Subject: Three-axis rate and position table with temperature chamber

We calibrate gyroscopes and inertial navigation units, and our automation team fits out about six test bays a year. Each bay needs a three-axis table that sets angles and turning rates while the unit is held hot or cold.

Units weigh up to 60 kg, turn within a 500 mm circle and stand up to 500 mm high. Their centre of mass lies within 30 mm of the table's own axis. Our fixtures are 350 mm square, with M8 holes on a 50 mm grid and 10 mm dowels on a 300 mm square. A unit needs 80 lines at 3 A and six at 10 A, 220 V.

All axes must turn endlessly, hold 3 arcsec and resolve 0.36 arcsec. From the outermost axis inward we need 100, 200 and 500 deg/s, with 100, 150 and 500 deg/s². Moving together, 60 deg/s is enough. The air round the unit goes from -50 to +70 °C at 2 K/min.

The bay has 3.5 m of headroom and a fenced circle 3.8 m across. The pier carries 3.6 t and has three M24 studs, equally spaced on a 1,370 mm circle. The console gives 380 V and at most 40 kW. Our refrigeration unit supplies R23 and cuts out at 57 bar. Console and refrigeration unit stand outside the fence.

People load the table by hand or hoist. With the power off and the door open it must stay put, even if someone leans on it with 500 N. If the mains fail, nothing may drop or swing.

This is a premium instrument: accuracy comes before price. A foundry and machine shop will build it. Its lathe and mill are small; it has a large router, but no boring mill.

---

## What the unit and the bay ask for

A 60 kg unit weighs 590 N. With its centre 30 mm off the table's axis, and that axis level, it pulls with 590 × 0.03 = 18 N m. A flat load on the table face, 230 mm from the pitch axis, pulls with 60 × 9.81 × 0.23 = 135 N m. The open door adds about 290 N m (63 kg, estimated, moved 0.47 m forward).

At 200 deg/s a part 1.04 m from the pitch axis feels 3.49² × 1.04 = 12.7 m/s², or 1.3 g on top of gravity. Everything in the frame must hold in any attitude.

## Where the cold goes, and what carries it

| Choice | Taken | Rejected, and why |
|---|---|---|
| Chamber | Carried in the pitch frame; 0.8 × 0.78 × 1.01 m = 0.63 m³ | Fixed round the machine: more than 20 m³ to cool, with every bearing and motor in the cold |
| Outer member | U yoke | Closed ring: a top as deep as the yoke's bottom would reach 3,580 mm; headroom is 3,500 |
| Drive | Direct torque motors | Geared motors: 1 arcmin of backlash is twenty times the 3 arcsec |
| Pitch drive | One 650 N m motor on each side | One such motor: 890 + 135 = 1,025 N m is needed |

The price of a carried chamber is a heavy, top-heavy frame, and refrigerant through two turning axes. Twenty-six trim plates, about 49 kg, and two round weights under the frame bring it into balance.

The frame's corner sweeps √(1,010² + 235²) = 1,037 mm. With the pitch axis 2,100 mm up, it clears the yoke's floor by 78 mm. The sides clear the arms by 30 mm, the yoke's sloping elbows by 25 mm and the stow lock's nose by 12 mm.

## Torque on each axis

The inertias are estimates, to be confirmed when the drives are tuned.

| Axis | Inertia × acceleration | Motor, rated / peak |
|---|---|---|
| Azimuth | 1,200 × 1.75 = 2,100 N m | 1,000 / 2,600 |
| Pitch | 340 × 2.62 = 890 N m, plus 135 | 400 / 1,300 |
| Roll | 3 × 8.73 = 26 N m, plus 18 | 45 / 100 |

Azimuth turns in one axial angular-contact table bearing of 395 mm bore, which takes the 22 kN above it and the tilting moment. Each pitch side has a back-to-back pair of 180 mm bearings. The right pair is fixed. The left slides, because a frame 10 K warmer than the yoke grows 1,364 × 21.5×10⁻⁶ × 10 = 0.3 mm.

The roll bearings sit 150 mm apart. With roll level, a tall unit hangs 457 mm beyond the upper one and loads it with 590 × (1 + 457/150) = 2.4 kN, before the table's own weight.

## Three arcseconds without a boring mill

The pitch bearing pairs are 1,806 mm apart. Three arcsec over that length is 0.026 mm, which the shop cannot bore into a yoke this size. So 3 mm plates under both pedestals and behind both shaft flanges are ground, to a wedge if need be, until the axes are in line and square.

On the azimuth encoder's 370 mm ring, 3 arcsec is 2.7 µm. No fit centres a ring that well, so every axis has two opposed read heads, whose mean cancels runout. The rings have 26 bits: 1,296,000 / 2²⁶ = 0.02 arcsec.

## Keeping the cold off the bearings

Between table and roll bearings stand a 25 mm zirconia ring and 109 mm of hollow stainless extension. For 70 K they pass about 50 W together with their screws; with a stainless ring it would be about 90 W. A deflector throws condensate into a drained gutter in the frame.

Laminate frames part the cold liners of chamber and door from the outer steel. The refrigerant expands only at the chamber's back, so both lines through the axes stay at room heat and do not sweat. R23 liquid then stands at 47 bar; the unions, couplings, hoses, valve and cooling coil are rated 64 bar, above the 57 bar cut-out.

## Holding still for loading

A spring-applied 600 N m brake on pitch holds door and payload together (290 + 135 = 425 N m). Hand-worked bolts stow azimuth and pitch:

- Azimuth: 500 N at the tip of the open door's clamp lever, 1.82 m out, gives 910 N m, or 2.1 kN on a bolt at 441 mm.
- Pitch: 425 N m plus 500 N on the same lever, 1.57 m out, gives 1,210 N m, or 2.6 kN at 466 mm if the bolt takes it all.

The load acts 16 mm beyond the lock's nose, and the bolt's tail lies 100 mm behind it. The weakest section, a 12 mm neck 54 mm from the tail, then sees 2,600 × 16 / 100 × 54 / 170 = 132 MPa; even stainless 304 yields only at 190 MPa. The door unlocks only when the axes stand and both bolts are sensed in.

## Pieces for six machines a year

Six a year pays for patterns but not for dies. Faces drawn straight from the sand get about 1.2° of draft, and most machined faces 4 mm of stock.

| Pieces | Material | Process and what it asks |
|---|---|---|
| Base, azimuth housing, spindle, pitch housings | Cast iron | Sand cast, machined on the router; bearing seats ground |
| Yoke, frame, top beam, lock ring | Aluminium A356 | Sand cast, the hollow ones round cores, which need openings; routed |
| Stub shafts, roll spindle | 42CrMo4 | Turned, journals ground |
| Hubs, roll housing | C45 | Turned |
| Deflector, extension | Stainless 304 | Turned; the table's seat is ground |
| Table | Aluminium 6061-T6 | Routed, both faces ground, hard anodised |
| Fitting plates | S235 | Laser cut, ground |
| Shaft covers | Aluminium 5052-H32 | Spun or rolled |
| Chamber and door skins, liners | DC01, S235, stainless 304 | Laser cut, folded, welded |
| Thermal breaks, rests, wall tubes | Phenolic laminate | Routed or sawn |

Motors, bearings, encoders, slip rings, unions, brake, coils, blower, window and hinges are bought. The brief names no grinder, so the buyer must say who is to grind the seats, journals, plates and table.

## Lines through endless axes

Each axis has a slip ring. The azimuth ring's 160 ways are the pitch ring's 128 and 32 for the yoke: 12 × 3 A for thermistors, lock sensors and fan, 8 × 25 A for the pitch motors and brake, and 12 for the pitch read heads. Power and signals for the frame climb the left arm, refrigerant the right. They enter the frame through hubs bored 78 mm and shafts bored 108 mm. The table ends in two 50-way sockets and one with seven power contacts, near its rim and clear of the fixture.

## Building and reaching it

1. Fit the azimuth slip ring in the base. Lower the azimuth bearing, spindle and motor over it as one unit, then bolt on the yoke.
2. Put the roll cartridge in the open frame, set the chamber on its rests and close the frame with its top beam. Slots in the mounting strips take up the weldment's errors.
3. Bolt the shafts to the frame, slide the pedestals on with their bearings, lower all onto the yoke, grind the fitting plates to suit and dowel.
4. Fit the pitch drives, then the table through the door's opening. Hang the door, balance and calibrate.

A 400 mm hub cover gives access to the azimuth slip ring, the shaft covers to the pitch drives, and the drive box to the roll drive. The window comes out from the inside.

## Check against the brief

The model that follows still lacks the roll brake, the backup supply, the relief valves for R23, and the platform with its rails and switch. All four must be settled before it is released.

| Target | Verdict |
|---|---|
| Payload and room | Met: 308 mm from roll axis to the nearest wall, 940 mm above the table. A unit wider than its fixture must stand above the plugs at the rim |
| Fixture holes, test lines | Dowel holes met: four of 10 mm on a 300 mm square. Screw holes open: M8 on 50 mm round the central cover, with the first rows 25 mm off the centre lines; the buyer must confirm that the fixtures' rows lie so, or the grid must shift. Lines to be tested: azimuth passes 112 × 3 A and 24 × 25 A, pitch 100 × 3 A and 16 × 25 A, roll 82 × 3 A and 7 × 10 A, but the azimuth ring's maker must still confirm that its 160 ways fit the case |
| Rates and accelerations | To be tested: the peak torques cover the estimated inertias. Moving together at 60 deg/s adds at most 340 × 1.05² = 370 N m on azimuth and half that on pitch, within their rated torques |
| Endless turning | Met: slip rings on all three axes, unions on azimuth and pitch |
| Resolution | Met: 0.02 arcsec |
| 3 arcsec | To be tested |
| -50 to +70 °C, 2 K/min | To be tested. Table and liner take 46 kJ/K / 30 s = 1.5 kW of 3 kW. A 60 kg aluminium unit that kept pace would need 1.8 kW more, so it will lag |
| Headroom | Met: 3,137 mm with the frame turning |
| Fenced circle | Met: 3,412 mm turning; about 3,640 mm with the door and its clamp levers open |
| Pier | Load to be tested: 3.0 t planned, 3.2 t by the estimated sum of pieces; with a unit and a 500 N lean that makes 3.31 t of 3.6 t, before the roll brake. The pieces must be weighed, and the castings lightened if the whole comes out too heavy. Studs met: three 25 mm holes on 1,370 mm |
| 40 kW | To be tested: 10 kW shaft power, 3 kW heat and 6.6 kW for units leave 20 kW for losses |
| R23, 57 bar | Cut-out met: unions, couplings, hoses, valve and cooling coil are rated 64 bar, which the orders for couplings, hoses and valve must still state. Shut-in R23 missed: the cut-out cannot relieve it as it warms up, so each line needs a relief valve set no higher than 64 bar, and the valves need a safe place to blow off, which is yet to be found |
| Loading by hand or hoist | Missed: the table face is 1,870 mm up, and the platform for it has yet to be designed |
| Stays put when leaned on | Azimuth met. Pitch to be tested: its bolt is strong enough, but enters its eye by only 10 mm. Roll missed: the table turns by hand |
| Mains failure | Pitch missed at speed: its brake holds it when it stands, but from 200 deg/s needs 340 × 3.49² / 2 / (600 - 135) = 4.5 rad to stop it. A backup supply must let the amplifiers brake all three axes to a stand, and until then hold open the contactors that short azimuth and roll; its size is not yet known. Azimuth to be tested: nothing pulls it round, but it runs down against its shorted motor. Roll missed: its shorted motor only slows an off-centre unit |
| Price | Not costed |

Roll has no brake or lock, which keeps the drive under the table short. It must get a spring-applied brake for at least 500 × 0.275 = 138 N m, a lean on the table's rim. The drive box then grows deeper, so its clearance over the yoke's floor and the balance have to be worked out anew, and both outer slip rings must have ways to spare for the brake's coil. The table face stands 1,870 mm above the floor, because the frame must clear the yoke, so loading needs a platform, and a hoist needs an arm that reaches in through the door. The platform must have guard rails that clear the door, whose lower edge swings 1,700 mm above the floor, and a switch that keeps the drives off until it is parked outside the fence, which the covers pass by only 194 mm. The pitch bolt enters its eye by only 10 mm, so the errors of yoke, frame and lock must be summed against that before release, and the bolt given a longer throw if they use it up.

design.py (build123d, millimetres) builds the pieces and their assembly, and ends with product, the parts list, where each made piece names the folder of its shop programs. Its other words: bodies: what moves as one, the first standing still; joins: how the copies of a body hold; joints: a tree, each at 0 in the pose drawn; after: joints that move first; holds_by: the pair that keeps a setting, or hand, or load; stops: copies that meet at the end of a range; followers: pushed along until they touch; cables: drawn only; order: each copy with the way it comes from, and how far; show: about six seconds of the product at work; pushed: stays until it is moved on; carries: the load of its use; yearly: how many are made in a year; spec: the ratings, loads, sizes and flows of such a product; drives: what moves each axis; tools: tool points with their payload; tolerances: datums, sizes and fits that matter, by piece. Part 1 of 5:

FILE: design.py
"""Three-axis rate and position table with a temperature chamber: base, U yoke, closed frame, table."""

import math
from functools import cache
from typing import NamedTuple

from build123d import *


# ---------------------------------------------------------------- axes
PITCH_Z = 2100                      # where the three axes cross
PITCH_POSE = -3.5
DRAFT = 1.2                         # on cast faces
STOCK = 4                           # left on cast faces that are machined
TAN = math.tan(math.radians(DRAFT))

# ---------------------------------------------------------------- base and azimuth axis: heights above the floor
FLANGE_R, FLANGE_H = 772, 105
BASE_WALL = 22
DRUM_R, DRUM_H = 540, 300
BASE_PILOT_R = 486
BASE_PAD_R, BASE_PAD_Z = 140, 110   # seat of the slip ring
ANCHOR_R, ANCHOR_START, LIFTING_START = 685, -27, 47
PANEL_X, PANEL_Z, PANEL_W, PANEL_H = 520, 180, 260, 120
BOLT_RING_Z, STEP_R, STEP_Z = 328, 504, 385
BOLT_RING_R, BOLT_RING_COUNT, BOLT_RING_START = 522, 18, -6
BAND_R, BAND_Z0, BAND_Z1 = 472, 382, 526
BAND_GROOVES, BAND_PITCH = 5, 23
LOCK_RING_R, LOCK_RING_Z0, LOCK_RING_Z1, LOCK_RING_SEAM = 490, 523, 608, 44
# axial angular-contact table bearing ZKLDF 395, 395 x 525 x 65, with its mounting faces 42.5 apart
AZ_BORE_R, AZ_SPLIT_R, AZ_NECK_R, AZ_OUTER_R = 197.5, 234, 243, 262.5
AZ_INNER_Z0, AZ_INNER_Z1, AZ_OUTER_Z0, AZ_OUTER_Z1 = 325, 390, 347.5, 380
AZ_INNER_BOLT_R, AZ_OUTER_BOLT_R, AZ_BEARING_BOLTS, AZ_INNER_GRIP = 207.5, 252.5, 48, 56
AZ_RIM_Z0, AZ_RIM_Z1, AZ_LAND_Z = 305, 345, 357     # inner rim of the housing
AZ_GAP_R, AZ_STATOR_BOLT_R, AZ_TIE_Z, AZ_TIES = 414, 460, 582, 16
AZ_ROTOR_R, AZ_ROTOR_Z0, AZ_ROTOR_Z1, AZ_ROTOR_BOLT_R = 375, 400, 510, 391
SPINDLE_R, SPINDLE_TOP, SPINDLE_END, SPINDLE_SEAT_R = 408, 612, 318.5, 300
SPINDLE_SPIGOT_R, SPINDLE_SPIGOT_Z, SPINDLE_BORE_R = 125, 622, 148
AZ_SCALE_R, AZ_SCALE_BORE_R, AZ_SCALE_BOLT_R = 185, 154, 163
YOKE_BOLT_R = 150
AZ_SLIP_R, AZ_SLIP_FLANGE_R, AZ_SLIP_TOP = 75, 97, 560
AZ_SLIP_LUG_Z, AZ_SLIP_LEAD_R, AZ_SLIP_LEAD_PITCH = 290, 86, 11.5        # its leads hang from two lugs, so many degrees apart
AZ_SLIP_END, AZ_FORK_R, AZ_FORK_D = 619, 52, 8                           # top of its rotor, and the pin that turns it
SPINDLE_HOLE_R = AZ_SLIP_FLANGE_R + 4   # the slip ring lifts out through it with its leads

# ---------------------------------------------------------------- yoke
YOKE_Y, ARM_Y, HUB_R = 330, 242, 420
YOKE_Z0, KNEE_Z, FLOOR_Z, ELBOW_Z, ARM_TOP = 620, 872, 985, 1132, 1752
YOKE_FOOT_X, FLOOR_X, ARM_IN, ARM_OUT = 738, 556, 712, 950
YOKE_WALL, YOKE_PAD, YOKE_DRAIN_X = 18, 36, 620
ARM_SLOPE = math.degrees(math.atan2(YOKE_Y - ARM_Y, ARM_TOP - FLOOR_Z))
PORT_Z, PORT_D, PORT_BOSS_D, PORT_X = 1465, 110, 146, 962
HATCH_R, HATCH_BORE_R, HATCH_BOLT_R, HATCH_T = 200, 170, 186, 7.94

# ---------------------------------------------------------------- pitch axis: z runs outward from the housing's end face
HOUSING_X = 970
BARREL_R, BARREL_Z0, SEAM_Z = 232, -278, -20
COVER_T, DISH_T = 3.04, 6.35
SPIGOT_R = BARREL_R - 3.4           # under the covers
FIT_T = 3                           # fitting plates under the pedestals and behind the stub shafts, ground to bring the axes in line and square
FOOT_Y0, FOOT_T, FOOT_Z0, FOOT_Z1 = ARM_TOP + FIT_T - PITCH_Z, 24, -256, -21
FOOT_BOLT_X, FOOT_BOLT_IN, FOOT_BOLT_Z = 212, 70, (-235, -138, -41)
FOOT_RIB_PITCH = 128
FOOT_SEAT_D, FOOT_SEAT_H, FOOT_STOCK = 24, 1, 3   # each foot screw has a cast boss: its milled seat, what is left standing, and what is milled off
LEVEL_PAD_X, LEVEL_PAD_Y, LEVEL_PAD_Z = 60, 264, (-240, -115)
# angular-contact bearings 71936, 180 x 250 x 33, back to back
P_BORE_R, P_OUTER_R, P_WIDTH, P_SEAT_Z = 90, 125, 33, -100
P_FACE_Z = P_SEAT_Z + 2 * P_WIDTH
P_FLOAT = 1.9                       # at each end of a pair: shims fill it on the right, the left pair slides
P_SLIDE = 0.015                     # on the radius of the housings' bore, so that it can
NIP = 0.5                           # what clamped outer rings stand proud of their bore
P_RECESS_R, P_CAP_R, P_CAP_BOLT_R = 158, 153, 140
STUB_Z0, STUB_FLANGE_R, STUB_FLANGE_T, STUB_BOLT_R = -289, 130, 22, 114
STUB_PILOT_R, STUB_BORE_R, STUB_SHOULDER_R, STUB_HUB_BOLT_R = 75, 55, 100, 78
STUB_PILOT_L, P_SEAL_R = 11, STUB_SHOULDER_R + 1                         # a gap seal on each side of the bearings
P_STATOR_R, P_GAP_R, P_STATOR_Z0, P_STATOR_Z1, P_STATOR_BOLT_R = 180, 141, -5, 115, 170
P_ROTOR_R, P_ROTOR_Z0, P_ROTOR_Z1, P_ROTOR_BOLT_R = 112, 5, 105, 122
P_WEB_Z, P_TAIL_R, P_SCALE_Z, P_NOSE_R, P_NOSE_Z, P_TAIL_BORE_R = 12, 68, 128, 52, 165, 40
P_SCALE_R, P_SCALE_BOLT_R, P_POST_R, P_KEY_Z = 90, 60, 122, 152
BRAKE_R, BRAKE_END, BRAKE_HUB_END, BRAKE_DISC_R, BRAKE_DISC = 158, 215, 168, 140, (140, 156)
UNIT_PLAY, KEY_REACH, KEYWAY_L = 1, 7, 36         # slip rings and union run clear of their hub, which turns them by one pin in a keyway
JACK_ANGLES, PLATE_PIN_ANGLES = (0, 135, 225), (90, 270)                 # in each stator
P_CABLE_R, P_CABLE_ANGLES = 196, (-108, -96, -84, -72)
PLATE_T, POST_L, UNIT_FLANGE = 9.53, 56, 14       # motor end plates and their posts
RIGHT_END, COVER_CHAMFER = 450, 20
SEAM_SCREW_Z, SEAM_SCREW_ANGLE = 288, 6           # beside the seams of the left cover
LEFT_SHELL_END, LEFT_END, NOSE_R, NOSE_FLANGE_R, NOSE_END = 301, 326, 145, 168, 730
FAN_SIZE, FAN_T, FAN_HOLES = 120, 38, 105                                # 120 mm fan, holes on a 105 square

# ---------------------------------------------------------------- frame and chamber: from the crossing of the axes
FRAME_X, FRAME_Y, FRAME_Z0, FRAME_SEAM, FRAME_TOP = 682, 235, -718, 815, 1010
FRAME_FOOT_X, FRAME_KNEE_Z, BEAM_TOP_X, BEAM_KNEE_Z = 647, -662, 527, 933
BEAM_DIP_X, BEAM_DIP = 260, 14
WINDOW_X, WINDOW_Z0 = 514, -414
FRAME_WALL, FRAME_FACE, FRAME_PAD = 15, 21, 32
SEAT_Y, SEAT_W = 230, 76            # milled lands under the mounting strips
CHAMBER_X, CHAMBER_Z, CHAMBER_H = 503, 205, 605
CHAMBER_Y0, CHAMBER_Y1, SHELL_T, SHELL_BEND = -385, 500, 2.66, 4
CHAMBER_Z0, CHAMBER_Z1 = CHAMBER_Z - CHAMBER_H, CHAMBER_Z + CHAMBER_H
LINER_X, LINER_Z0, LINER_Z1, LINER_Y1, LINER_T = 400, -300, 710, 400, 1.9
BAFFLE_X, BAFFLE_Y, BLOWER_Z, HEATER_Z, COOLER_Z = 330, 310, 520, 200, -20
BREAKER_T, BREAKER_W, BREAKER_SCREW = 6, 65, 82   # laminate frames part the cold liners from the outer steel
DRAIN_X, DRAIN_Y, DRAIN_Z = -370, -284, -356      # in the liner's floor, and through the latch side
REST_X, REST_W, REST_L = 465, 40, 450             # the chamber is set down on two bars
STRIP_T, STRIP_LEG, STRIP_HOLE, STRIP_L, SIDE_STRIP_Z = 4.76, 68, 42, 990, 192
SIDE_PITCH, END_PITCH, END_PITCH_IN = 116, 147, 131
STRIP_SET, STRIP_SLOT = 3, 12       # the strips' slots take up so much each way, for the chamber is a weldment
NUT_BAR_T, NUT_BAR_W, NUT_BAR_END, BACK_T = 12.7, 25.4, 18, 3.04
PAD_T, LINER_PAD_T = 6.35, 4.76     # tapped pads behind the thin walls
DOOR_Y0, DOOR_Y1, DOOR_BEVEL_Y, DOOR_FACE_H, DOOR_T, STILE_T = -475, -390, -428, 526, 1.9, 6.35
GLASS_W, GLASS_H, GLASS_R, GLASS_Z, GLASS_Y = 426, 438, 26, 177, -452
HINGE_X, HINGE_Y, HINGE_L, HINGE_PITCH, DOOR_SWING = 511, -387.5, 96, 465, 150
CLAMP_X, CLAMP_Y, CLAMP_PITCH, CLAMP_SWING = -523, -425, 760, 90         # the levers' pivots, on the door
CRANK, PAST_CENTRE, HOOK_L, HOOK_W, HOOK_D, HOOK_SWING = 30, 2, 110, 26, 5, 110
SWITCH_Y, SWITCH_Z = -338, 220
EYE_X, EYE_YS = 470, (-330, 445)    # the rear pair
TRAY_X, TRAY_Y, TRAY_Z0, TRAY_T, TRAY_LIP = 297, 231, -982, 1.9, 20
WEIGHT_X, WEIGHT_Y, WEIGHT_D, WEIGHT_L = 490, -185, 74, 112
TRIM_X, TRIM_Y, TRIM_W, TRIM_L, TRIM_PLATES = 233, -90, 110, 230, 13     # in each of two stacks
BOX_W, BOX_H, BOX_D, BOX_Z, BOX_WALL = 330, 76, 82, 928, 7
TOP_PANEL_X, TOP_PANEL_Z, TOP_PANEL_W, TOP_PANEL_H, PANEL_T = 363, 940, 150, 76, 6.35
BOARD_W, BOARD_H, BOARD_HOLES, BOARD_PLUG = 150, 54, (140, 44), (46, 14)

# ---------------------------------------------------------------- roll axis
R_SEAT_Z, R_FLANGE_R, R_FLANGE_Z, R_BODY_R, R_END_Z, R_BOLT_R = -440, 136, -426, 116, -620, 126
R_BORE_R, R_OUTER_R, R_WIDTH, R_LOW_Z, R_HIGH_Z = 60, 82.5, 22, -598, -426   # bearings 71924, 120 x 165 x 22
R_CAP_R, R_CAP_BOLT_R, R_CAP_T, R_GUTTER_R = 108, 98, 6.35, 152
R_COLLAR_R, R_COLLAR_H = 80, 17     # on the cap, inside the deflector's skirt
R_HEAD_R, R_HEAD_Z, R_HOLLOW_R, R_TIE_R, R_HUB_BOLT_R = 73, -404, 35, 52, 49
R_STATOR_R, R_GAP_R, R_STATOR_Z0, R_STATOR_Z1, R_STATOR_BOLT_R = 112, 85, -717, -617, 103
R_ROTOR_R, R_ROTOR_Z0, R_ROTOR_Z1, R_ROTOR_BOLT_R = 62, -706, -636, 71
R_WEB_Z, R_TAIL_R, R_SCALE_Z, R_NOSE_R, R_NOSE_Z, R_TAIL_BORE_R = -641, 42, -730, 32, -768, 22
R_SCALE_R, R_SCALE_BOLT_R, R_POST_R, R_KEY_Z = 58, 37, 88, -756
DEFLECTOR_R, DEFLECTOR_Z, CERAMIC_Z, EXTENSION_R, EXTENSION_TIE_Z = 96, -396, -371, 74, -349
TABLE_R, TABLE_Z0, TABLE_Z1, TABLE_GRID = 275, -262, -230, 50
STACK_PILOT_R, STACK_PILOT_L, STACK_PIN_R = 42, 3, 66
TABLE_WELL_R, TABLE_WELL_Z, TABLE_BORE_R, DATUM_PITCH = 85, -238.5, 44, 300
TABLE_SOCKET_R, TABLE_SOCKET_ANGLES, TABLE_WEB, CHANNEL_W, CHANNEL_DEPTH = 248, (0, 90, 180), 8, 14, 19
SLEEVE_R, SLEEVE_BORE_R, SEAL_BOLT_R, SEAL_T = 121, 100, 110, 4.76

# ---------------------------------------------------------------- stow locks: z runs along the bolt, toward its tip
LOCK_L, LOCK_W, LOCK_BASE, LOCK_AXIS, LOCK_BARREL, LOCK_NOSE = 104, 60, 8, 18, 32, 18
LOCK_BORE, LOCK_THROW, LOCK_TURN, LOCK_HANDLE_Z = 18, 22, 44, -42
PITCH_LOCK_X, PITCH_LOCK_Z, AZ_LOCK_Z, AZ_LOCK_PAD = 712, 1716, 632, 423
PITCH_LOCK_Y = -(YOKE_Y - (PITCH_LOCK_Z - FLOOR_Z) * math.tan(math.radians(ARM_SLOPE)) + LOCK_AXIS / math.cos(math.radians(ARM_SLOPE)))
LOCK_EYE_X, LOCK_EYE_W = 668, 28
LOCK_HOLE, LOCK_SET = 18.5, 2       # the slots take up so much each way, for the locks sit on cast faces
LOCK_SENSOR_ZS, LOCK_SENSOR_L = (-97, -55), 30   # for the bolt out and the bolt in

# ---------------------------------------------------------------- earth screws of base, yoke, frame and door
BASE_EARTH, YOKE_EARTH, FRAME_EARTH = (400, 130, FLANGE_H), (146, 0, SPINDLE_TOP + YOKE_PAD), (-230, 120, FRAME_Z0)
SHOP_EARTH_R, SHOP_EARTH_ANGLE = 655, 156
STRAP_X, STRAP_YS = 440, (-360, -409)   # the strap under the lower hinge: on the chamber, on the door
LUG_T, LUG_L, LUG_BARREL = 0.8, 18, 5

# ---------------------------------------------------------------- standard sizes
THREAD_PITCH = {3: 0.5, 4: 0.7, 5: 0.8, 6: 1.0, 8: 1.25, 10: 1.5, 12: 1.75, 16: 2.0, 20: 2.5}
TAP_DRILL = {3: 2.5, 4: 3.3, 5: 4.2, 6: 5.0, 8: 6.8, 10: 8.5, 12: 10.2, 16: 14.0, 20: 17.5}
CLEARANCE = {3: 3.4, 4: 4.5, 5: 5.5, 6: 6.6, 8: 9.0, 10: 11.0, 12: 13.5, 16: 17.5}
CAP_HEAD = {3: (5.5, 2.5), 4: (7, 3), 5: (8.5, 4), 6: (10, 5), 8: (13, 6), 10: (16, 8), 12: (18, 10), 16: (24, 14)}
BUTTON_HEAD = {4: (7.6, 2.2, 2.5), 5: (9.5, 2.75, 3), 6: (10.5, 3.3, 4)}
DOWEL_D, DOWEL_L, PIN_D, PIN_L = 10, 30, 6, 16
POWER_THREAD, SENSOR_THREAD = (20, 1.5), (12, 1.0)   # of the angled connectors
SLIP_THREAD, SLIP_PLUG_D, SLIP_BOSS_D, SLIP_BOSS_H = (44, 1.0), 48, 54, 7   # the slip rings' connectors, MIL-DTL-38999 shell 25, and their bosses
WASHER_D, WASHER_T = 20, 2          # ISO 10644, captive on an M10 screw
POINT = 0.18                        # length of a 140 degree drill's point, in diameters
PLAY = 0.05                         # what comes off the radius of a turned spigot
PILOT_PLAY, WIDE_PLAY = 0.1, 0.2    # and off pilots that are trued with a dial before their screws are tightened
GRIND = 0.2                         # left for the grinder
SLOT_SET, SLOT_PLAY = 1, 0.02       # a locating pin's slot takes up so much each way along it, and is so much wider than the pin
EDGE_BREAK, CAST_BREAK = 0.4, 1     # chamfers on the cut edges that a hand meets, of sheet and of castings

UP, DOWN, EAST, WEST, BACK, FRONT = (0, 0, 1), (0, 0, -1), (1, 0, 0), (-1, 0, 0), (0, 1, 0), (0, -1, 0)
BOTH = (1, -1)
CUT = Mode.SUBTRACT


# ================================================================ modelling helpers
def polar(radius, angle, z=0.0):
    return radius * math.cos(math.radians(angle)), radius * math.sin(math.radians(angle)), z


def circle_of(radius, count, z=0.0, start=0.0):
    return [polar(radius, start + 360 * k / count, z) for k in range(count)]


def row(pitch, count):
    return [pitch * (k - (count - 1) / 2) for k in range(count)]


def at(point, out=UP, x=None):
    return Location(Plane(point, x_dir=x, z_dir=out))


def spot(place, *point):
    return tuple((place * Pos(*point)).position)


def way(place, direction):
    return tuple((place * Pos(*direction)).position - place.position)


def mirrored(half):
    """A whole outline from its right half."""
    return [*half, *[(-p[0], *p[1:]) for p in reversed(half)]]


def corners(points):
    """An outline as (start, middle, end) of each corner. A point's third number rounds it, or chamfers it if negative."""
    out = []
    for k, (x, y, *size) in enumerate(points):
        p = Vector(x, y)
        if not size or not size[0]:
            out.append((p, None, p))
            continue
        a, b = ((Vector(*points[i][:2]) - p).normalized() for i in (k - 1, (k + 1) % len(points)))
        half = math.acos(a.dot(b)) / 2
        back = size[0] / math.tan(half) if size[0] > 0 else -size[0]
        middle = p + (a + b).normalized() * size[0] * (1 / math.sin(half) - 1) if size[0] > 0 else None
        out.append((p + a * back, middle, p + b * back))
    return out


def section(points, plane=Plane.XZ):
    """The face inside an outline."""
    edges, bends = [], corners(points)
    for (start, middle, end), (following, _, _) in zip(bends, bends[1:] + bends[:1]):
        if middle is not None:
            edges.append(Edge.make_three_point_arc(start, middle, end))
        edges += [Edge.make_line(a, b) for a, b in ((end if middle is not None else start, end), (end, following)) if (a - b).length > 1e-6]
    return plane * Face(Wire(edges))


def oblong(x0, x1, y0, y1, radius=0):
    return [(x0, y0, radius), (x1, y0, radius), (x1, y1, radius), (x0, y1, radius)]


def folded(line, t, radius):
    """The outline of sheet that lies to the left of a line and is bent at each of the line's corners."""
    points = [Vector(*p) for p in line]
    ways = [(b - a).normalized() for a, b in zip(points, points[1:])]
    left = [Vector(-w.Y, w.X) for w in ways]
    near, far = [], []
    for k, p in enumerate(points):
        a, b = max(k - 1, 0), min(k, len(ways) - 1)
        turn = ways[a].cross(ways[b]).Z
        q = p + (left[a] + left[b]) * t / (1 + left[a].dot(left[b]))
        near.append((p.X, p.Y, 0 if a == b else radius + t * (turn > 0)))
        far.append((q.X, q.Y, 0 if a == b else radius + t * (turn < 0)))
    return near + far[::-1]


def broken(outline, *cut_edges):
    """The outline of sheet with the corners of these numbers broken."""
    return [(x, y, -EDGE_BREAK if k in cut_edges else size) for k, (x, y, size) in enumerate(outline)]


def spin(profile, mode=Mode.ADD, arc=360):
    """Revolves (radius, z) points about z."""
    revolve(section(profile), Axis.Z, arc, mode=mode)


def break_rim(radius, z, sink):
    """Breaks the outer edge of a casting's machined face; sink is the way into the metal along z."""
    spin([(radius - CAST_BREAK, z), (radius + CAST_BREAK, z), (radius + CAST_BREAK, z + 2 * sink * CAST_BREAK)], CUT)


def ring(inner, outer, z0, z1, mode=Mode.ADD, edge=0):
    spin([(inner, z0, -edge * (inner > 0)), (outer, z0, -edge), (outer, z1, -edge), (inner, z1, -edge * (inner > 0))], mode)


def prism(points, axis, start, end, mode=Mode.ADD, taper=0):
    """Extrudes an outline along "x" (points are y, z), "y" (x, z) or "z" (x, y)."""
    plane, way = {"x": (Plane.YZ.offset(start), EAST), "y": (Plane.XZ.offset(-start), BACK), "z": (Plane.XY.offset(start), UP)}[axis]
    face = section(points, plane)
    way = Vector(way) * math.copysign(1, end - start)
    extrude(face if face.normal_at().dot(way) > 0 else -face, abs(end - start), taper=taper, mode=mode)


def block(x0, x1, y0, y1, z0, z1, mode=Mode.ADD):
    with Locations(((x0 + x1) / 2, (y0 + y1) / 2, (z0 + z1) / 2)):
        Box(abs(x1 - x0), abs(y1 - y0), abs(z1 - z0), mode=mode)


def rod(start, along, d, length, mode=Mode.ADD):
    with Locations(Plane(start, z_dir=along)):
        Cylinder(d / 2, length, align=(Align.CENTER, Align.CENTER, Align.MIN), mode=mode)


def hexagon(across_flats, height):
    prism([p[:2] for p in circle_of(across_flats / math.sqrt(3), 6)], "z", 0, height)


def hollow(points, axis, start, end, radius):
    """The room that a sand core leaves: a prism with all its edges rounded."""
    with BuildPart() as room:
        prism(points, axis, start, end)
        fillet(room.edges(), radius)
    return room.part


class Holes(NamedTuple):
    """Like holes: where they start, which way they go, and how deep. Threads are drawn at the major diameter."""
    points: list
    along: tuple
    d: float
    depth: float
    pitch: float = 0
    blind: bool = False
    reamed: bool = False
    sunk: bool = False      # the mouth lies open to the hand, and is broken

    @property
    def drill(self):
        return TAP_DRILL[self.d] if self.pitch and self.pitch == THREAD_PITCH.get(self.d) else self.d - self.pitch

    @property
    def drilled(self):
        """Depth at the drill's full diameter."""
        return self.depth + 2 * self.pitch * self.blind


def sunk(holes):
    return holes._replace(sunk=True)


def clear(points, along, size, depth):
    return Holes(points, along, CLEARANCE[size], depth)


def tapped(points, along, size, depth, blind=True):
    return Holes(points, along, size, depth, THREAD_PITCH[size], blind)


def dowelled(points, along, depth):
    return Holes(points, along, DOWEL_D, depth, reamed=True)


def pinned(points, along):
    """Blind, for drive pins that go in half their length."""
    return Holes(points, along, DOWEL_D, DOWEL_L / 2 + 2, blind=True, reamed=True)


def clocked(points, along, depth=None):
    """For the small pins: through, or blind for half their length."""
    return Holes(points, along, PIN_D, depth or PIN_L / 2 + 2, blind=not depth, reamed=True)


def fine(points, along, depth):
    """M12 x 1, for a sensor connector or a drain fitting."""
    return Holes(points, along, 12, depth, 1.0)


def gland_holes(points, along, size, depth):
    return Holes(points, along, size, depth, 1.5)


def drill(*tables):
    for holes in tables:
        mouth = [(holes.d / 2 + EDGE_BREAK, 0), (holes.d / 2, EDGE_BREAK)] if holes.sunk else [(holes.d / 2, 0)]
        profile = [(0, 0), *mouth, (holes.d / 2, holes.depth)]
        if holes.blind and holes.pitch:
            profile += [(holes.drill / 2, holes.depth), (holes.drill / 2, holes.drilled)]
        profile.append((0, holes.drilled + POINT * holes.drill * holes.blind))
        cutter = Solid.revolve(section(profile), 360, Axis.Z)
        with Locations(*[Plane(p, z_dir=holes.along) for p in holes.points]):
            add(cutter, mode=CUT)


def pin_slot(pins, d, depth):
    """Of two locating pins the first stands in a reamed hole, and the second in this upright slot, which points at the first: its ends, width and depth."""
    first, second = map(Vector, pins)
    return [tuple(second + (second - first).normalized() * s * SLOT_SET) for s in BOTH], d + SLOT_PLAY, depth


def cut_slot(ends, width, depth):
    with BuildSketch(Plane.XY.offset(ends[0][2])) as outline:
        SlotArc(Edge.make_line(*[end[:2] for end in ends]), width)
    extrude(outline.sketch, depth, dir=UP, mode=CUT)


def radial(radius, angles, z, kind, *sizes):
    """Holes toward the z axis."""
    return [kind([polar(radius, a, z)], polar(-1, a), *sizes) for a in angles]


def outlet(radius, angle, z, toward):
    """The place of an angled connector on a round unit, and the way that its lead leaves."""
    return at(polar(radius, angle, z), polar(1, angle), toward)


def outlet_hole(place, size=POWER_THREAD):
    return Holes([spot(place, 0, 0, 0)], way(place, DOWN), size[0], 9, size[1])


def slip_hole(place):
    return outlet_hole(place, SLIP_THREAD)


def spot_face(place, size=POWER_THREAD):
    rod(spot(place, 0, 0, 0), way(place, UP), size[0] + 8, 5, CUT)
    drill(outlet_hole(place, size))


def threads(*tables):
    """The tapped holes of a bought unit, for the list of pieces."""
    return [{"male": False, "d": h.d, "pitch": h.pitch, "from": list(p), "to": list(Vector(p) + Vector(h.along) * h.depth)} for h in tables for p in h.points]


# ================================================================ base and azimuth axis
PANEL_SOCKETS = [(y, z) for z in row(54, 2) for y in row(68, 3)]
PANEL_SCREWS = [(y, z) for z in row(PANEL_H - 18, 2) for y in row(PANEL_W - 18, 2)] + [(y, 0) for y in row(PANEL_W - 18, 2)]
PANEL_WINDOW = (PANEL_W / 2 - 26, PANEL_H / 2 - 12)
BASE_DRAINS = circle_of(400, 4, FLANGE_H, 45)
AZ_SLIP_BOLTS = circle_of(AZ_SLIP_FLANGE_R - 11, 4, BASE_PAD_Z, 45)
BASE_HOLES = {
    "drains": Holes(BASE_DRAINS, DOWN, 8, BASE_WALL),
    "bolt ring": tapped(circle_of(BOLT_RING_R, BOLT_RING_COUNT, DRUM_H, BOLT_RING_START), DOWN, 12, 26),
    "slip ring": tapped(AZ_SLIP_BOLTS, DOWN, 8, 17),
    "earth": tapped([BASE_EARTH, polar(SHOP_EARTH_R, SHOP_EARTH_ANGLE, FLANGE_H)], DOWN, 6, 12),
    "anchors": sunk(Holes(circle_of(ANCHOR_R, 3, FLANGE_H, ANCHOR_START), DOWN, 25, FLANGE_H)),
    "lifting": sunk(tapped(circle_of(ANCHOR_R, 2, FLANGE_H, LIFTING_START), DOWN, 20, 36)),
    **{f"panel {s}": tapped([(s * PANEL_X, y, PANEL_Z + z) for y, z in PANEL_SCREWS], (-s, 0, 0), 5, 12) for s in BOTH}}


def base_body():
    """The base as the pattern has it, with the drum still solid; it is parted under the deck."""
    under = FLANGE_H - BASE_WALL
    lean = (under + STOCK) * TAN
    with BuildPart() as body:
        spin([(0, under), *[p for r in (BASE_PAD_R, DRUM_R) for p in ((r - BASE_WALL - lean, under, 8), (r - BASE_WALL + lean, -STOCK + 29 * (r < DRUM_R)), (r - lean, -STOCK + 29 * (r < DRUM_R)), (r + lean, under, 8))],
              (FLANGE_R - BASE_WALL - 2 * lean, under, 8), (FLANGE_R - BASE_WALL, -STOCK), (FLANGE_R - lean, -STOCK), (FLANGE_R, under), (FLANGE_R - BASE_WALL * TAN, FLANGE_H, 4),
              (DRUM_R + (DRUM_H - FLANGE_H) * TAN, FLANGE_H, 8), (DRUM_R - STOCK * TAN, DRUM_H + STOCK), (0, DRUM_H + STOCK)])
        with BuildPart() as rib:    # ribs and bosses under the flange
            prism([(-10, under + 2), (-8, 30), (8, 30), (10, under + 2)], "x", BASE_PAD_R - 10, FLANGE_R - 12)
        with PolarLocations(0, 6):
            add(rib.part)
        with Locations(*[(x, y, under) for name in ("anchors", "lifting") for x, y, _ in BASE_HOLES[name].points]):
            Cone(27, 30, under + STOCK, align=(Align.CENTER, Align.CENTER, Align.MAX))
    return body.part


def base_cores():
    """The room in the drum, and the seats and windows of the two connector panels."""
    wall_r = DRUM_R - BASE_WALL
    with BuildPart() as cores:
        spin([(0, BASE_PAD_Z + STOCK), (BASE_PAD_R, BASE_PAD_Z + STOCK), (BASE_PAD_R + 9, FLANGE_H), (wall_r, FLANGE_H, 10), (wall_r, DRUM_H - 62, 10),
              (BASE_PILOT_R - STOCK, DRUM_H - 36, 10), (BASE_PILOT_R - STOCK, DRUM_H + STOCK), (0, DRUM_H + STOCK)])
        for s in BOTH:
            block(s * (PANEL_X - 24), s * DRUM_R, -200, 200, FLANGE_H, DRUM_H, CUT)
            prism(oblong(-PANEL_WINDOW[0], PANEL_WINDOW[0], PANEL_Z - PANEL_WINDOW[1], PANEL_Z + PANEL_WINDOW[1], 10), "x", s * (PANEL_X - 40), s * PANEL_X)
            prism(oblong(-PANEL_W / 2 - 3, PANEL_W / 2 + 3, PANEL_Z - PANEL_H / 2 - 3, PANEL_Z + PANEL_H / 2 + 3, 5), "x", s * PANEL_X, s * (DRUM_R + 10))
    return cores.part


BASE_RIMS = [(FLANGE_R - 1.5, 0, 1), (DRUM_R, DRUM_H, -1)]


def make_base():
    with BuildPart() as base:
        add(base_body())
        add(base_cores(), mode=CUT)
        ring(0, FLANGE_R + 5, -STOCK, 0, CUT)
        ring(0, DRUM_R + 5, DRUM_H, DRUM_H + STOCK, CUT)
        spin([(0, DRUM_H - 14), (BASE_PILOT_R, DRUM_H - 14), (BASE_PILOT_R, DRUM_H - 1), (BASE_PILOT_R + 1, DRUM_H), (0, DRUM_H)], CUT)
        ring(0, BASE_PAD_R + 9, BASE_PAD_Z, BASE_PAD_Z + STOCK, CUT)
        for rim in BASE_RIMS:
            break_rim(*rim)
        drill(*BASE_HOLES.values())
    return base.part


BASE_PANEL_HOLES = {"sockets": gland_holes([(y, z, PANEL_T) for y, z in PANEL_SOCKETS], DOWN, 25, PANEL_T)}


def make_base_panel():
    with BuildPart() as panel:
        prism(oblong(-PANEL_W / 2, PANEL_W / 2, -PANEL_H / 2, PANEL_H / 2, 4), "z", 0, PANEL_T)
        drill(clear([(y, z, 0) for y, z in PANEL_SCREWS], UP, 5, PANEL_T), *BASE_PANEL_HOLES.values())
    return panel.part


AZ_DECK_Z0, AZ_PILOT_Z, AZ_LAND_R = AZ_RIM_Z1 - 20, DRUM_H - 10, AZ_OUTER_R + 16
AZ_BRACKET_BOLTS = [(282, y, AZ_RIM_Z0) for y in row(30, 2)]
AZ_LEAD_R, AZ_LEAD_ANGLE = 428, 20
AZ_RIMS = [(DRUM_R - 0.5, DRUM_H, 1), (DRUM_R, BOLT_RING_Z, -1), (STEP_R, STEP_Z, -1)]   # the outer edges that are broken
AZ_HOUSING_HOLES = {
    "drains": Holes(circle_of(350, 4, AZ_RIM_Z1, 45), DOWN, 8, AZ_RIM_Z1 - AZ_DECK_Z0),
    "bolt ring": clear(circle_of(BOLT_RING_R, BOLT_RING_COUNT, BOLT_RING_Z, BOLT_RING_START), DOWN, 12, BOLT_RING_Z - DRUM_H),
    "stator": tapped(circle_of(AZ_STATOR_BOLT_R, AZ_TIES, BAND_Z0, LOCK_RING_SEAM + 180 / AZ_TIES), DOWN, 12, 26),
    "bearing": tapped(circle_of(AZ_OUTER_BOLT_R, AZ_BEARING_BOLTS, AZ_OUTER_Z0), DOWN, 8, 30),
    "motor lead": Holes([polar(AZ_LEAD_R, AZ_LEAD_ANGLE, AZ_RIM_Z1)], DOWN, 22, AZ_RIM_Z1 - AZ_DECK_Z0),
    "bracket": tapped([(s * x, y, z) for s in BOTH for x, y, z in AZ_BRACKET_BOLTS], UP, 6, 14)}


def azimuth_housing_casting():
    low, inner = AZ_PILOT_Z - STOCK, AZ_NECK_R - STOCK
    with BuildPart() as casting:
        spin([(inner + 1, AZ_RIM_Z0 - STOCK), (296, AZ_RIM_Z0 - STOCK), (298, AZ_DECK_Z0, 8), (448, AZ_DECK_Z0, 8), (450, low), (BASE_PILOT_R + STOCK, low),
              (BASE_PILOT_R + STOCK + 1, DRUM_H - STOCK), (DRUM_R - 0.6, DRUM_H - STOCK), (DRUM_R, AZ_DECK_Z0), (DRUM_R - 0.2, BOLT_RING_Z + STOCK), (STEP_R + 1.2, BOLT_RING_Z + STOCK),
              (STEP_R, STEP_Z + STOCK), (447, STEP_Z + STOCK), (445, AZ_RIM_Z1, 5), (AZ_LAND_R, AZ_RIM_Z1, 5), (AZ_LAND_R - 2, AZ_LAND_Z + STOCK),
              (inner + 1, AZ_LAND_Z + STOCK), (inner, AZ_DECK_Z0)])
        with BuildPart() as rib:
            prism([(-9, AZ_DECK_Z0 + 2), (-8, AZ_RIM_Z0 + 1), (8, AZ_RIM_Z0 + 1), (9, AZ_DECK_Z0 + 2)], "x", 290, 460)
        with PolarLocations(0, 6, 0):
            add(rib.part)
    return casting.part


def make_azimuth_housing():
    pilot = BASE_PILOT_R - WIDE_PLAY
    with BuildPart() as housing:
        add(azimuth_housing_casting())
        spin([(440, AZ_PILOT_Z), (pilot, AZ_PILOT_Z, -1), (pilot, DRUM_H), (DRUM_R + 5, DRUM_H), (DRUM_R + 5, AZ_PILOT_Z - 8), (440, AZ_PILOT_Z - 8)], CUT)
        ring(0, 300, AZ_RIM_Z0 - STOCK, AZ_RIM_Z0, CUT)
        spin([(430, BAND_Z0), (BAND_R, BAND_Z0), (BAND_R, STEP_Z), (STEP_R, STEP_Z), (STEP_R, BOLT_RING_Z), (DRUM_R + 5, BOLT_RING_Z), (DRUM_R + 5, STEP_Z + 8), (430, STEP_Z + 8)], CUT)
        spin([(0, AZ_RIM_Z0), (AZ_NECK_R + 1, AZ_RIM_Z0), (AZ_NECK_R + 1, AZ_OUTER_Z0), (AZ_OUTER_R, AZ_OUTER_Z0), (AZ_OUTER_R, AZ_LAND_Z - 1), (AZ_OUTER_R + 1, AZ_LAND_Z),
              (AZ_LAND_R, AZ_LAND_Z), (AZ_LAND_R, STEP_Z), (0, STEP_Z)], CUT)
        for rim in AZ_RIMS:
            break_rim(*rim)
        drill(*AZ_HOUSING_HOLES.values())
    return housing.part


def make_table_bearing_outer():
    with BuildPart() as race:
        ring(AZ_SPLIT_R + 0.05, AZ_OUTER_R, AZ_OUTER_Z0, AZ_OUTER_Z1, edge=1)
        ring(AZ_SPLIT_R + 0.05, AZ_NECK_R, AZ_INNER_Z0 + 1, AZ_OUTER_Z1 - 1)
        drill(clear(AZ_HOUSING_HOLES["bearing"].points, UP, 8, AZ_OUTER_Z1 - AZ_OUTER_Z0))
    return race.part


def make_table_bearing_inner():
    with BuildPart() as race:
        ring(AZ_BORE_R, AZ_SPLIT_R, AZ_INNER_Z0, AZ_INNER_Z1, edge=1)
        drill(clear(SPINDLE_HOLES["bearing"].points, DOWN, 8, AZ_INNER_GRIP), Holes([(x, y, z - AZ_INNER_GRIP) for x, y, z in SPINDLE_HOLES["bearing"].points], DOWN, 15, 20))
    return race.part


def jacks(radius, z0, z1, size, start=0):
    """The magnets pull hard: a stator goes over its rotor on a spacer foil and on guide studs in its tie holes, and is wound on and off by three jack screws."""
    return tapped([polar(radius, start + angle, z0) for angle in JACK_ANGLES], UP, size, z1 - z0, False)


AZ_JACKS = jacks(AZ_STATOR_BOLT_R, BAND_Z0, BAND_Z1, 12, LOCK_RING_SEAM)


def make_azimuth_stator():
    with BuildPart() as stator:
        ring(AZ_GAP_R + 0.75, BAND_R - WIDE_PLAY, BAND_Z0, BAND_Z1, edge=1)
        for z in row(BAND_PITCH, BAND_GROOVES):
            ring(BAND_R - 2.5, BAND_R, (BAND_Z0 + BAND_Z1) / 2 + z - 2, (BAND_Z0 + BAND_Z1) / 2 + z + 2, CUT)
        drill(clear(AZ_HOUSING_HOLES["stator"].points, UP, 12, BAND_Z1 - BAND_Z0), AZ_JACKS)
    return stator.part


def make_azimuth_rotor():
    with BuildPart() as rotor:
        ring(AZ_ROTOR_R, AZ_GAP_R - 0.75, AZ_ROTOR_Z0, AZ_ROTOR_Z1, edge=1)
        drill(clear(SPINDLE_HOLES["rotor"].points, DOWN, 8, AZ_ROTOR_Z1 - AZ_ROTOR_Z0))
    return rotor.part


SPINDLE_DECK_Z, SPINDLE_PILOT_Z, SPINDLE_NECK_R = SPINDLE_TOP - 30, AZ_INNER_Z1 - 30, 172
SPINDLE_HOLES = {
    "vents": Holes(circle_of(325, 4, SPINDLE_TOP - 6, 45), DOWN, 8, 24),
    "yoke": tapped(circle_of(YOKE_BOLT_R, 12, SPINDLE_TOP, 15), DOWN, 16, 30, False),
    "drive plate": tapped(circle_of(113, 4, SPINDLE_SPIGOT_Z), DOWN, 6, 14),
    "bearing": tapped([p for k, p in enumerate(circle_of(AZ_INNER_BOLT_R, AZ_BEARING_BOLTS, AZ_INNER_Z1)) if k % (AZ_BEARING_BOLTS // 2)], UP, 8, 19),   # the bearing's own screws take two places
    "rotor": tapped(circle_of(AZ_ROTOR_BOLT_R, 18, AZ_ROTOR_Z1), UP, 8, 23),
    "scale": tapped(circle_of(AZ_SCALE_BOLT_R, 6, SPINDLE_END), UP, 5, 12)}


def spindle_body():
    """The spindle as the pattern has it: a deck with a skirt for the rotor and a barrel for the bearing."""
    skirt = AZ_ROTOR_Z1 - 8 - STOCK
    with BuildPart() as body:
        spin([(0, SPINDLE_END - 5 - STOCK), (SPINDLE_NECK_R + 1, SPINDLE_END - 5 - STOCK), (SPINDLE_NECK_R + 2, SPINDLE_PILOT_Z - 12), (AZ_BORE_R + 3, SPINDLE_PILOT_Z), (AZ_BORE_R + 4, AZ_INNER_Z1 - STOCK),
              (224, AZ_INNER_Z1 - STOCK), (229, SPINDLE_DECK_Z, 12), (AZ_ROTOR_R - 15, SPINDLE_DECK_Z, 12), (AZ_ROTOR_R - 12, skirt), (SPINDLE_R - 2, skirt), (SPINDLE_R, SPINDLE_DECK_Z),
              (SPINDLE_R - 0.6, SPINDLE_TOP - 6, 3), (SPINDLE_SEAT_R + 10, SPINDLE_TOP - 6), (SPINDLE_SEAT_R, SPINDLE_TOP + STOCK), (SPINDLE_SPIGOT_R + STOCK + 1, SPINDLE_TOP + STOCK),
              (SPINDLE_SPIGOT_R + STOCK, SPINDLE_SPIGOT_Z + STOCK), (0, SPINDLE_SPIGOT_Z + STOCK)])
        with BuildPart() as rib:
            prism([(-9, SPINDLE_DECK_Z + 2), (-7, AZ_ROTOR_Z1 + 15), (7, AZ_ROTOR_Z1 + 15), (9, SPINDLE_DECK_Z + 2)], "x", 215, AZ_ROTOR_R)
        with PolarLocations(0, 6, 0):
            add(rib.part)
    return body.part


def spindle_core(prints=10):
    with BuildPart() as core:
        spin([(0, SPINDLE_END - 5 - prints), (SPINDLE_BORE_R, SPINDLE_END - 5 - prints), (SPINDLE_BORE_R, AZ_INNER_Z1 - 10, 10), (200, AZ_INNER_Z1 + 42, 10), (203, SPINDLE_DECK_Z, 12),
              (SPINDLE_HOLE_R, SPINDLE_DECK_Z, 6), (SPINDLE_HOLE_R, SPINDLE_SPIGOT_Z + prints), (0, SPINDLE_SPIGOT_Z + prints)])
    return core.part


def make_spindle():
    journal, rotor, scale, spigot = AZ_BORE_R, AZ_ROTOR_R - WIDE_PLAY, AZ_SCALE_BORE_R - WIDE_PLAY, SPINDLE_SPIGOT_R - PILOT_PLAY
    with BuildPart() as spindle:
        add(spindle_body())
        add(spindle_core(), mode=CUT)
        spin([(0, SPINDLE_END - 5), (scale, SPINDLE_END - 5), (scale, SPINDLE_END), (journal, SPINDLE_END), (journal, AZ_INNER_Z1), (250, AZ_INNER_Z1), (250, 300), (0, 300)], CUT)
        spin([(350, AZ_ROTOR_Z1 - 8), (rotor, AZ_ROTOR_Z1 - 8, -1), (rotor, AZ_ROTOR_Z1), (420, AZ_ROTOR_Z1), (420, 480), (350, 480)], CUT)
        spin([(0, SPINDLE_SPIGOT_Z), (spigot, SPINDLE_SPIGOT_Z, -1), (spigot, SPINDLE_TOP), (320, SPINDLE_TOP), (320, 640), (0, 640)], CUT)
        drill(*SPINDLE_HOLES.values())
    return spindle.part


TIE_ANGLES = [360 * (k + 0.5) / AZ_TIES for k in range(AZ_TIES // 2)]
AZ_LOCK_R = AZ_LOCK_PAD + LOCK_AXIS
LOCK_RING_H, LOCK_RING_SEAT, TIE_HEAD_DEPTH = (LOCK_RING_Z1 - z for z in (LOCK_RING_Z0, BAND_Z1, AZ_TIE_Z))
LOCK_RING_HOLES = {
    "ties": clear([polar(AZ_STATOR_BOLT_R, a, TIE_HEAD_DEPTH) for a in TIE_ANGLES], UP, 12, LOCK_RING_H - TIE_HEAD_DEPTH),
    "heads": sunk(Holes([polar(AZ_STATOR_BOLT_R, a) for a in TIE_ANGLES], UP, 20, TIE_HEAD_DEPTH))}
STOW_SLOTS, STOW_DEPTH = [[polar(AZ_LOCK_R + s * LOCK_SET, LOCK_RING_SEAM + a) for s in BOTH] for a in (0, 90)], 19


def lock_ring_casting():
    high, wall = LOCK_RING_H + STOCK, LOCK_RING_R - 46
    lean = high * TAN
    with BuildPart() as casting:
        spin([(wall + lean, high), (LOCK_RING_R - lean, high), (LOCK_RING_R, 0), (SPINDLE_R + 4, 0), (SPINDLE_R + 5, 28, 4), (wall, 28, 8)], arc=180)
        prism([(-5, high), (0.2 + lean, high), (0.2, 0), (-5, 0)], "x", -500, 500, CUT)
    return casting.part


def make_lock_ring():
    """Half of the ring that clamps the stator down, shields the motor and takes the stow bolt; it lies on its top face."""
    with BuildPart() as half:
        add(lock_ring_casting())
        spin([(400, LOCK_RING_SEAT), (BAND_R, LOCK_RING_SEAT), (BAND_R, LOCK_RING_H), (500, LOCK_RING_H), (500, 100), (400, 100)], CUT)
        with BuildSketch():
            for ends in STOW_SLOTS:
                SlotArc(Edge.make_line(*ends), LOCK_HOLE)
        extrude(amount=STOW_DEPTH, dir=UP, mode=CUT)
        drill(*LOCK_RING_HOLES.values())
    return half.part


def scale_ring(bore, radius, bolt_radius, size):
    """An absolute encoder's ring: the scale lies on its rim, and it stands on z = 0."""
    with BuildPart() as scale:
        spin([(bore, 0, -0.5), (radius, 0), (radius, 10), (radius - 5, 10), (radius - 5, 6), (bore, 6)])
        drill(clear(circle_of(bolt_radius, 6), UP, size, 6))
    return scale.part


def make_azimuth_scale():
    return scale_ring(AZ_SCALE_BORE_R, AZ_SCALE_R, AZ_SCALE_BOLT_R, 5)


def head_screws(scale_radius, z):
    return [(scale_radius + 11, y, z) for y in row(18, 2)]


def make_read_head():
    """Stands on z = 0, 0.8 off a scale at x = 0 whose track lies 8.5 up. Two face each other on every axis, and their mean is free of the scale's runout."""
    with BuildPart() as head:
        prism(oblong(0.8, 17.3, -18, 18, 2), "z", 0, 15)
        drill(clear(head_screws(0, 0), UP, 3, 15))
    return head.part


HEAD_BRACKET_HOLES = {"head": tapped(head_screws(AZ_SCALE_R, 0), DOWN, 3, PANEL_T, False)}


def make_head_bracket():
    with BuildPart() as bracket:
        prism(oblong(AZ_SCALE_R + 2, 294, -26, 26, 5), "z", -PANEL_T, 0)
        drill(clear([(x, y, 0) for x, y, _ in AZ_BRACKET_BOLTS], DOWN, 6, PANEL_T), *HEAD_BRACKET_HOLES.values())
    return bracket.part


def unit_bearing(radius, z, play=0):
    ring(radius - 1, radius + 5 + play, z - play, z + 12 + play, CUT if play else Mode.ADD)


def make_azimuth_slip_stator():
    with BuildPart() as stator:
        spin([(0, BASE_PAD_Z), (AZ_SLIP_FLANGE_R, BASE_PAD_Z, -1), (AZ_SLIP_FLANGE_R, BASE_PAD_Z + 12, -1), (AZ_SLIP_R, BASE_PAD_Z + 12), (AZ_SLIP_R, AZ_SLIP_TOP, -3), (60.05, AZ_SLIP_TOP), (60.05, 250), (0, 250)])
        for turn in (0, 180):
            revolve(Rot(0, 0, turn - 36) * section(oblong(AZ_SLIP_R - 1, AZ_SLIP_FLANGE_R, AZ_SLIP_LUG_Z, AZ_SLIP_LUG_Z + 40)), Axis.Z, 72)
        unit_bearing(60, AZ_SLIP_TOP - 30, PLAY)
        drill(clear(AZ_SLIP_BOLTS, UP, 8, 12))
    return stator.part


def make_azimuth_slip_rotor():
    with BuildPart() as rotor:
        ring(0, 60, 250.05, AZ_SLIP_END, edge=1)
        unit_bearing(60, AZ_SLIP_TOP - 30)
        rod((-AZ_FORK_R, 0, AZ_SLIP_END), UP, AZ_FORK_D, 14)
    return rotor.part

DRIVE_PLATE_T = 3.04


def make_drive_plate():
    """Its fork turns the slip ring's rotor by one pin, and leaves it free across and along the axis."""
    jaw = AZ_FORK_D / 2 + 0.1
    with BuildPart() as plate:
        ring(AZ_FORK_R + 12, SPINDLE_SPIGOT_R - 3, 0, DRIVE_PLATE_T)
        prism(oblong(-AZ_FORK_R - 20, 8 - AZ_FORK_R, -14, 14, 3), "z", 0, DRIVE_PLATE_T)
        prism(oblong(-AZ_FORK_R - 8, 16 - AZ_FORK_R, -jaw, jaw, 3), "z", 0, DRIVE_PLATE_T, CUT)
        drill(clear([(x, y, 0) for x, y, _ in SPINDLE_HOLES["drive plate"].points], UP, 6, DRIVE_PLATE_T))
    return plate.part


# ================================================================ yoke
LOCK_SCREWS = [(x, z) for x in row(LOCK_W - 14, 2) for z in (-12, 12 - LOCK_L)]
AZ_LOCK = Location(Plane((0, -AZ_LOCK_R, AZ_LOCK_Z), x_dir=EAST, z_dir=DOWN))
PITCH_LOCK = Location((PITCH_LOCK_X, PITCH_LOCK_Y, PITCH_LOCK_Z), (-ARM_SLOPE, 0, 0)) * Location(Plane((0, 0, 0), x_dir=DOWN, z_dir=WEST))
FOOT_BOLTS = [(s * FOOT_BOLT_X, z) for s in BOTH for z in FOOT_BOLT_Z] + [(s * FOOT_BOLT_IN, FOOT_BOLT_Z[-1]) for s in BOTH]
FOOT_DOWELS = [(s * (FOOT_BOLT_X - 2), (FOOT_BOLT_Z[0] + FOOT_BOLT_Z[1]) / 2) for s in BOTH]
HUB_FLOOR_Z, YOKE_HEADS_R = SPINDLE_TOP + YOKE_PAD, YOKE_BOLT_R + 14


def lock_holes(place):
    return tapped([spot(place, x, -LOCK_AXIS, z) for x, z in LOCK_SCREWS], way(place, FRONT), 6, 11)


def sensor_hole(place):
    return Holes([spot(place, 0, -LOCK_AXIS, z) for z in LOCK_SENSOR_ZS], way(place, FRONT), 12, 50, blind=True)


YOKE_HOLES = {
    "spindle": clear(SPINDLE_HOLES["yoke"].points, UP, 16, YOKE_PAD),
    "housings": tapped([(s * (HOUSING_X + z), y, ARM_TOP) for s in BOTH for y, z in FOOT_BOLTS], DOWN, 12, 26),
    "dowels": dowelled([(s * (HOUSING_X + z), y, ARM_TOP) for s in BOTH for y, z in FOOT_DOWELS], DOWN, YOKE_PAD),
    "hatch": tapped(circle_of(HATCH_BOLT_R, 6, FLOOR_Z, 30), DOWN, 5, 11),
    "azimuth lock": lock_holes(AZ_LOCK),
    "pitch lock": lock_holes(PITCH_LOCK),
    "azimuth sensor": sensor_hole(AZ_LOCK),
    "pitch sensor": sensor_hole(PITCH_LOCK),
    "drains": Holes([(s * YOKE_DRAIN_X, 0, YOKE_Z0) for s in BOTH], UP, 8, YOKE_WALL),
    "earth": tapped([YOKE_EARTH], DOWN, 6, 12)}


YOKE_OUTLINE = mirrored([(YOKE_FOOT_X, YOKE_Z0), (ARM_OUT, KNEE_Z), (ARM_OUT, ARM_TOP + STOCK), (ARM_IN, ARM_TOP + STOCK), (ARM_IN, ELBOW_Z), (FLOOR_X, FLOOR_Z)])


def yoke_faces():
    """The room between the yoke's front and back: tapering arms, and a round hub."""
    with BuildPart() as room:
        prism(mirrored([(YOKE_Y, 500), (YOKE_Y, FLOOR_Z), (2 * ARM_Y - YOKE_Y, 2 * ARM_TOP - FLOOR_Z)]), "x", -1100, 1100)
        ring(0, HUB_R, 500, ELBOW_Z)
    return room.part


def yoke_body():
    """The yoke as cast, still solid. Cheek cores form its flat sides."""
    with BuildPart() as body:
        prism(YOKE_OUTLINE, "y", -HUB_R - 1, HUB_R + 1)
        add(yoke_faces(), mode=Mode.INTERSECT)
        ring(0, SPINDLE_SEAT_R, SPINDLE_TOP - STOCK, YOKE_Z0 + 10)
        for s in BOTH:
            rod((s * (ARM_OUT - 5), 0, PORT_Z), (s, 0, 0), PORT_BOSS_D, PORT_X - ARM_OUT + 5)
        prism(oblong(-LOCK_W / 2 - 5, LOCK_W / 2 + 5, AZ_LOCK_Z - 3, AZ_LOCK_Z + LOCK_L + 5, 5), "y", 10 - HUB_R, -AZ_LOCK_PAD, taper=10)
    return body.part


def yoke_core(prints=10):
    """One core forms both arms and the hub, with two diaphragms at each elbow."""
    w, slant = YOKE_WALL, YOKE_WALL * 0.42
    arm = [(380, YOKE_Z0 + w), (YOKE_FOOT_X - slant, YOKE_Z0 + w), (ARM_OUT - w, KNEE_Z + slant), (ARM_OUT - w, ARM_TOP - YOKE_PAD), (ARM_IN + w, ARM_TOP - YOKE_PAD),
           (ARM_IN + w, ELBOW_Z - slant), (FLOOR_X + slant, FLOOR_Z - w), (380, FLOOR_Z - w)]
    with BuildPart() as room:
        prism(mirrored(arm[1:-1]), "y", -YOKE_Y, YOKE_Y)
        prism(mirrored([(YOKE_Y - w, 500), (YOKE_Y - w, FLOOR_Z), (ARM_Y - w, ARM_TOP)]), "x", -1000, 1000, Mode.INTERSECT)
        fillet([e for e in room.edges() if abs(e.center().Z - FLOOR_Z) > 0.1], 10)
    with BuildPart() as diaphragm:
        block(ARM_IN, ARM_OUT, -YOKE_Y, YOKE_Y, ELBOW_Z + 30, ELBOW_Z + 30 + w)
        block(FLOOR_X - 60 - w, FLOOR_X - 60, -YOKE_Y, YOKE_Y, YOKE_Z0, FLOOR_Z)
        prism(oblong(ARM_IN + 50, ARM_OUT - 50, -220, 220, 40), "z", ELBOW_Z, PORT_Z, CUT)
        prism(oblong(-240, 240, YOKE_Z0 + 70, FLOOR_Z - 70, 50), "x", 400, FLOOR_X, CUT)
    with BuildPart() as core:
        add(room.part)
        spin([(0, YOKE_Z0 + w), (HUB_R - w, YOKE_Z0 + w, 10), (HUB_R - w, FLOOR_Z - w, 10), (0, FLOOR_Z - w)])
        spin([(0, YOKE_Z0), (210, YOKE_Z0), (210, YOKE_Z0 + w), (180, HUB_FLOOR_Z + STOCK), (0, HUB_FLOOR_Z + STOCK)], CUT)
        for turn in (0, 180):
            add(diaphragm.part, rotation=(0, 0, turn), mode=CUT)
        ring(0, SPINDLE_SPIGOT_R - STOCK, SPINDLE_TOP - prints, HUB_FLOOR_Z + 10)
        ring(0, HATCH_BORE_R, FLOOR_Z - 2 * w, FLOOR_Z + prints)
        for s in BOTH:
            rod((s * (ARM_OUT - 2 * w), 0, PORT_Z), (s, 0, 0), PORT_D, PORT_X - ARM_OUT + 2 * w + prints)
            prism(oblong(s * (ARM_IN + 65), s * (ARM_OUT - 62), -112, 112, 20), "z", ARM_TOP - 2 * YOKE_PAD, ARM_TOP + prints)
    return core.part


def make_yoke():
    with BuildPart() as yoke:
        add(yoke_body())
        add(yoke_core(), mode=CUT)
        block(-1000, 1000, -YOKE_Y, YOKE_Y, ARM_TOP, ARM_TOP + 10, CUT)
        ring(0, SPINDLE_SEAT_R + 1, SPINDLE_TOP - STOCK, SPINDLE_TOP, CUT)
        spin([(0, SPINDLE_TOP), (SPINDLE_SPIGOT_R + 1, SPINDLE_TOP), (SPINDLE_SPIGOT_R, SPINDLE_TOP + 1), (SPINDLE_SPIGOT_R, HUB_FLOOR_Z + 10), (0, HUB_FLOOR_Z + 10)], CUT)
        ring(0, YOKE_HEADS_R, HUB_FLOOR_Z, HUB_FLOOR_Z + STOCK, CUT)
        drill(*YOKE_HOLES.values())
    return yoke.part


HATCH_HOLES = {"screws": clear([(x, y, 0) for x, y, _ in YOKE_HOLES["hatch"].points], UP, 5, HATCH_T)}


def make_hatch():
    with BuildPart() as hatch:
        ring(0, HATCH_R, 0, HATCH_T, edge=EDGE_BREAK)
        drill(*HATCH_HOLES.values())
    return hatch.part


def port_plug(head, radius):
    """Three ribs grip the cast hole."""
    r = PORT_D / 2
    ribs = [p for z in (-6, -12, -18) for p in ((r - 0.5, z), (r + 1.5, z), (r - 0.5, z - 4))]
    with BuildPart() as plug:
        spin([(0, head), (radius, head, 3), (radius, 0), (r - 0.5, 0), *ribs, (r - 6, -22), (r - 6, head - 6), (0, head - 6)])
    return plug.part


def make_port_cap():
    return port_plug(40, 63)


def make_port_vent():
    with BuildPart() as vent:
        add(port_plug(10, 64))
        with HexLocations(5, 7, 7):
            Cylinder(2.5, 30, mode=CUT)
    return vent.part


# ================================================================ stow locks
LOCK_SLOT_W, LOCK_RING_Z = 9.6, -85
LOCK_SLOT = [(s * 5, LOCK_HANDLE_Z + LOCK_THROW / 2 - s * (LOCK_THROW / 2 - 0.5)) for s in BOTH]
LOCK_BODY_HOLES = {"feet": clear([(x, LOCK_BASE - LOCK_AXIS, z) for x, z in LOCK_SCREWS], FRONT, 6, LOCK_BASE),
                   "sensor": Holes([(0, -LOCK_AXIS, z) for z in LOCK_SENSOR_ZS], BACK, 8, LOCK_AXIS - LOCK_BORE / 2 + 1, 1.0)}


def make_lock_body():
    """The slanted slot draws the bolt along as its handle is swung."""
    half = LOCK_BARREL / 2
    with BuildPart() as body:
        block(-LOCK_W / 2, LOCK_W / 2, -LOCK_AXIS, LOCK_BASE - LOCK_AXIS, -LOCK_L, 0)
        prism([(-half, -half), (half, -half), (half, half, 12), (-half, half, 12)], "z", -LOCK_L, LOCK_NOSE)
        ring(0, LOCK_BORE / 2, -LOCK_L, LOCK_NOSE, CUT)
        with BuildSketch(Plane.XZ):
            SlotArc(Edge.make_line(*LOCK_SLOT), LOCK_SLOT_W)
        extrude(amount=-half, mode=CUT)
        drill(*LOCK_BODY_HOLES.values())
    return body.part


LOCK_BOLT_R, LOCK_GROOVE_R = LOCK_BORE / 2 - 0.03, 7.3
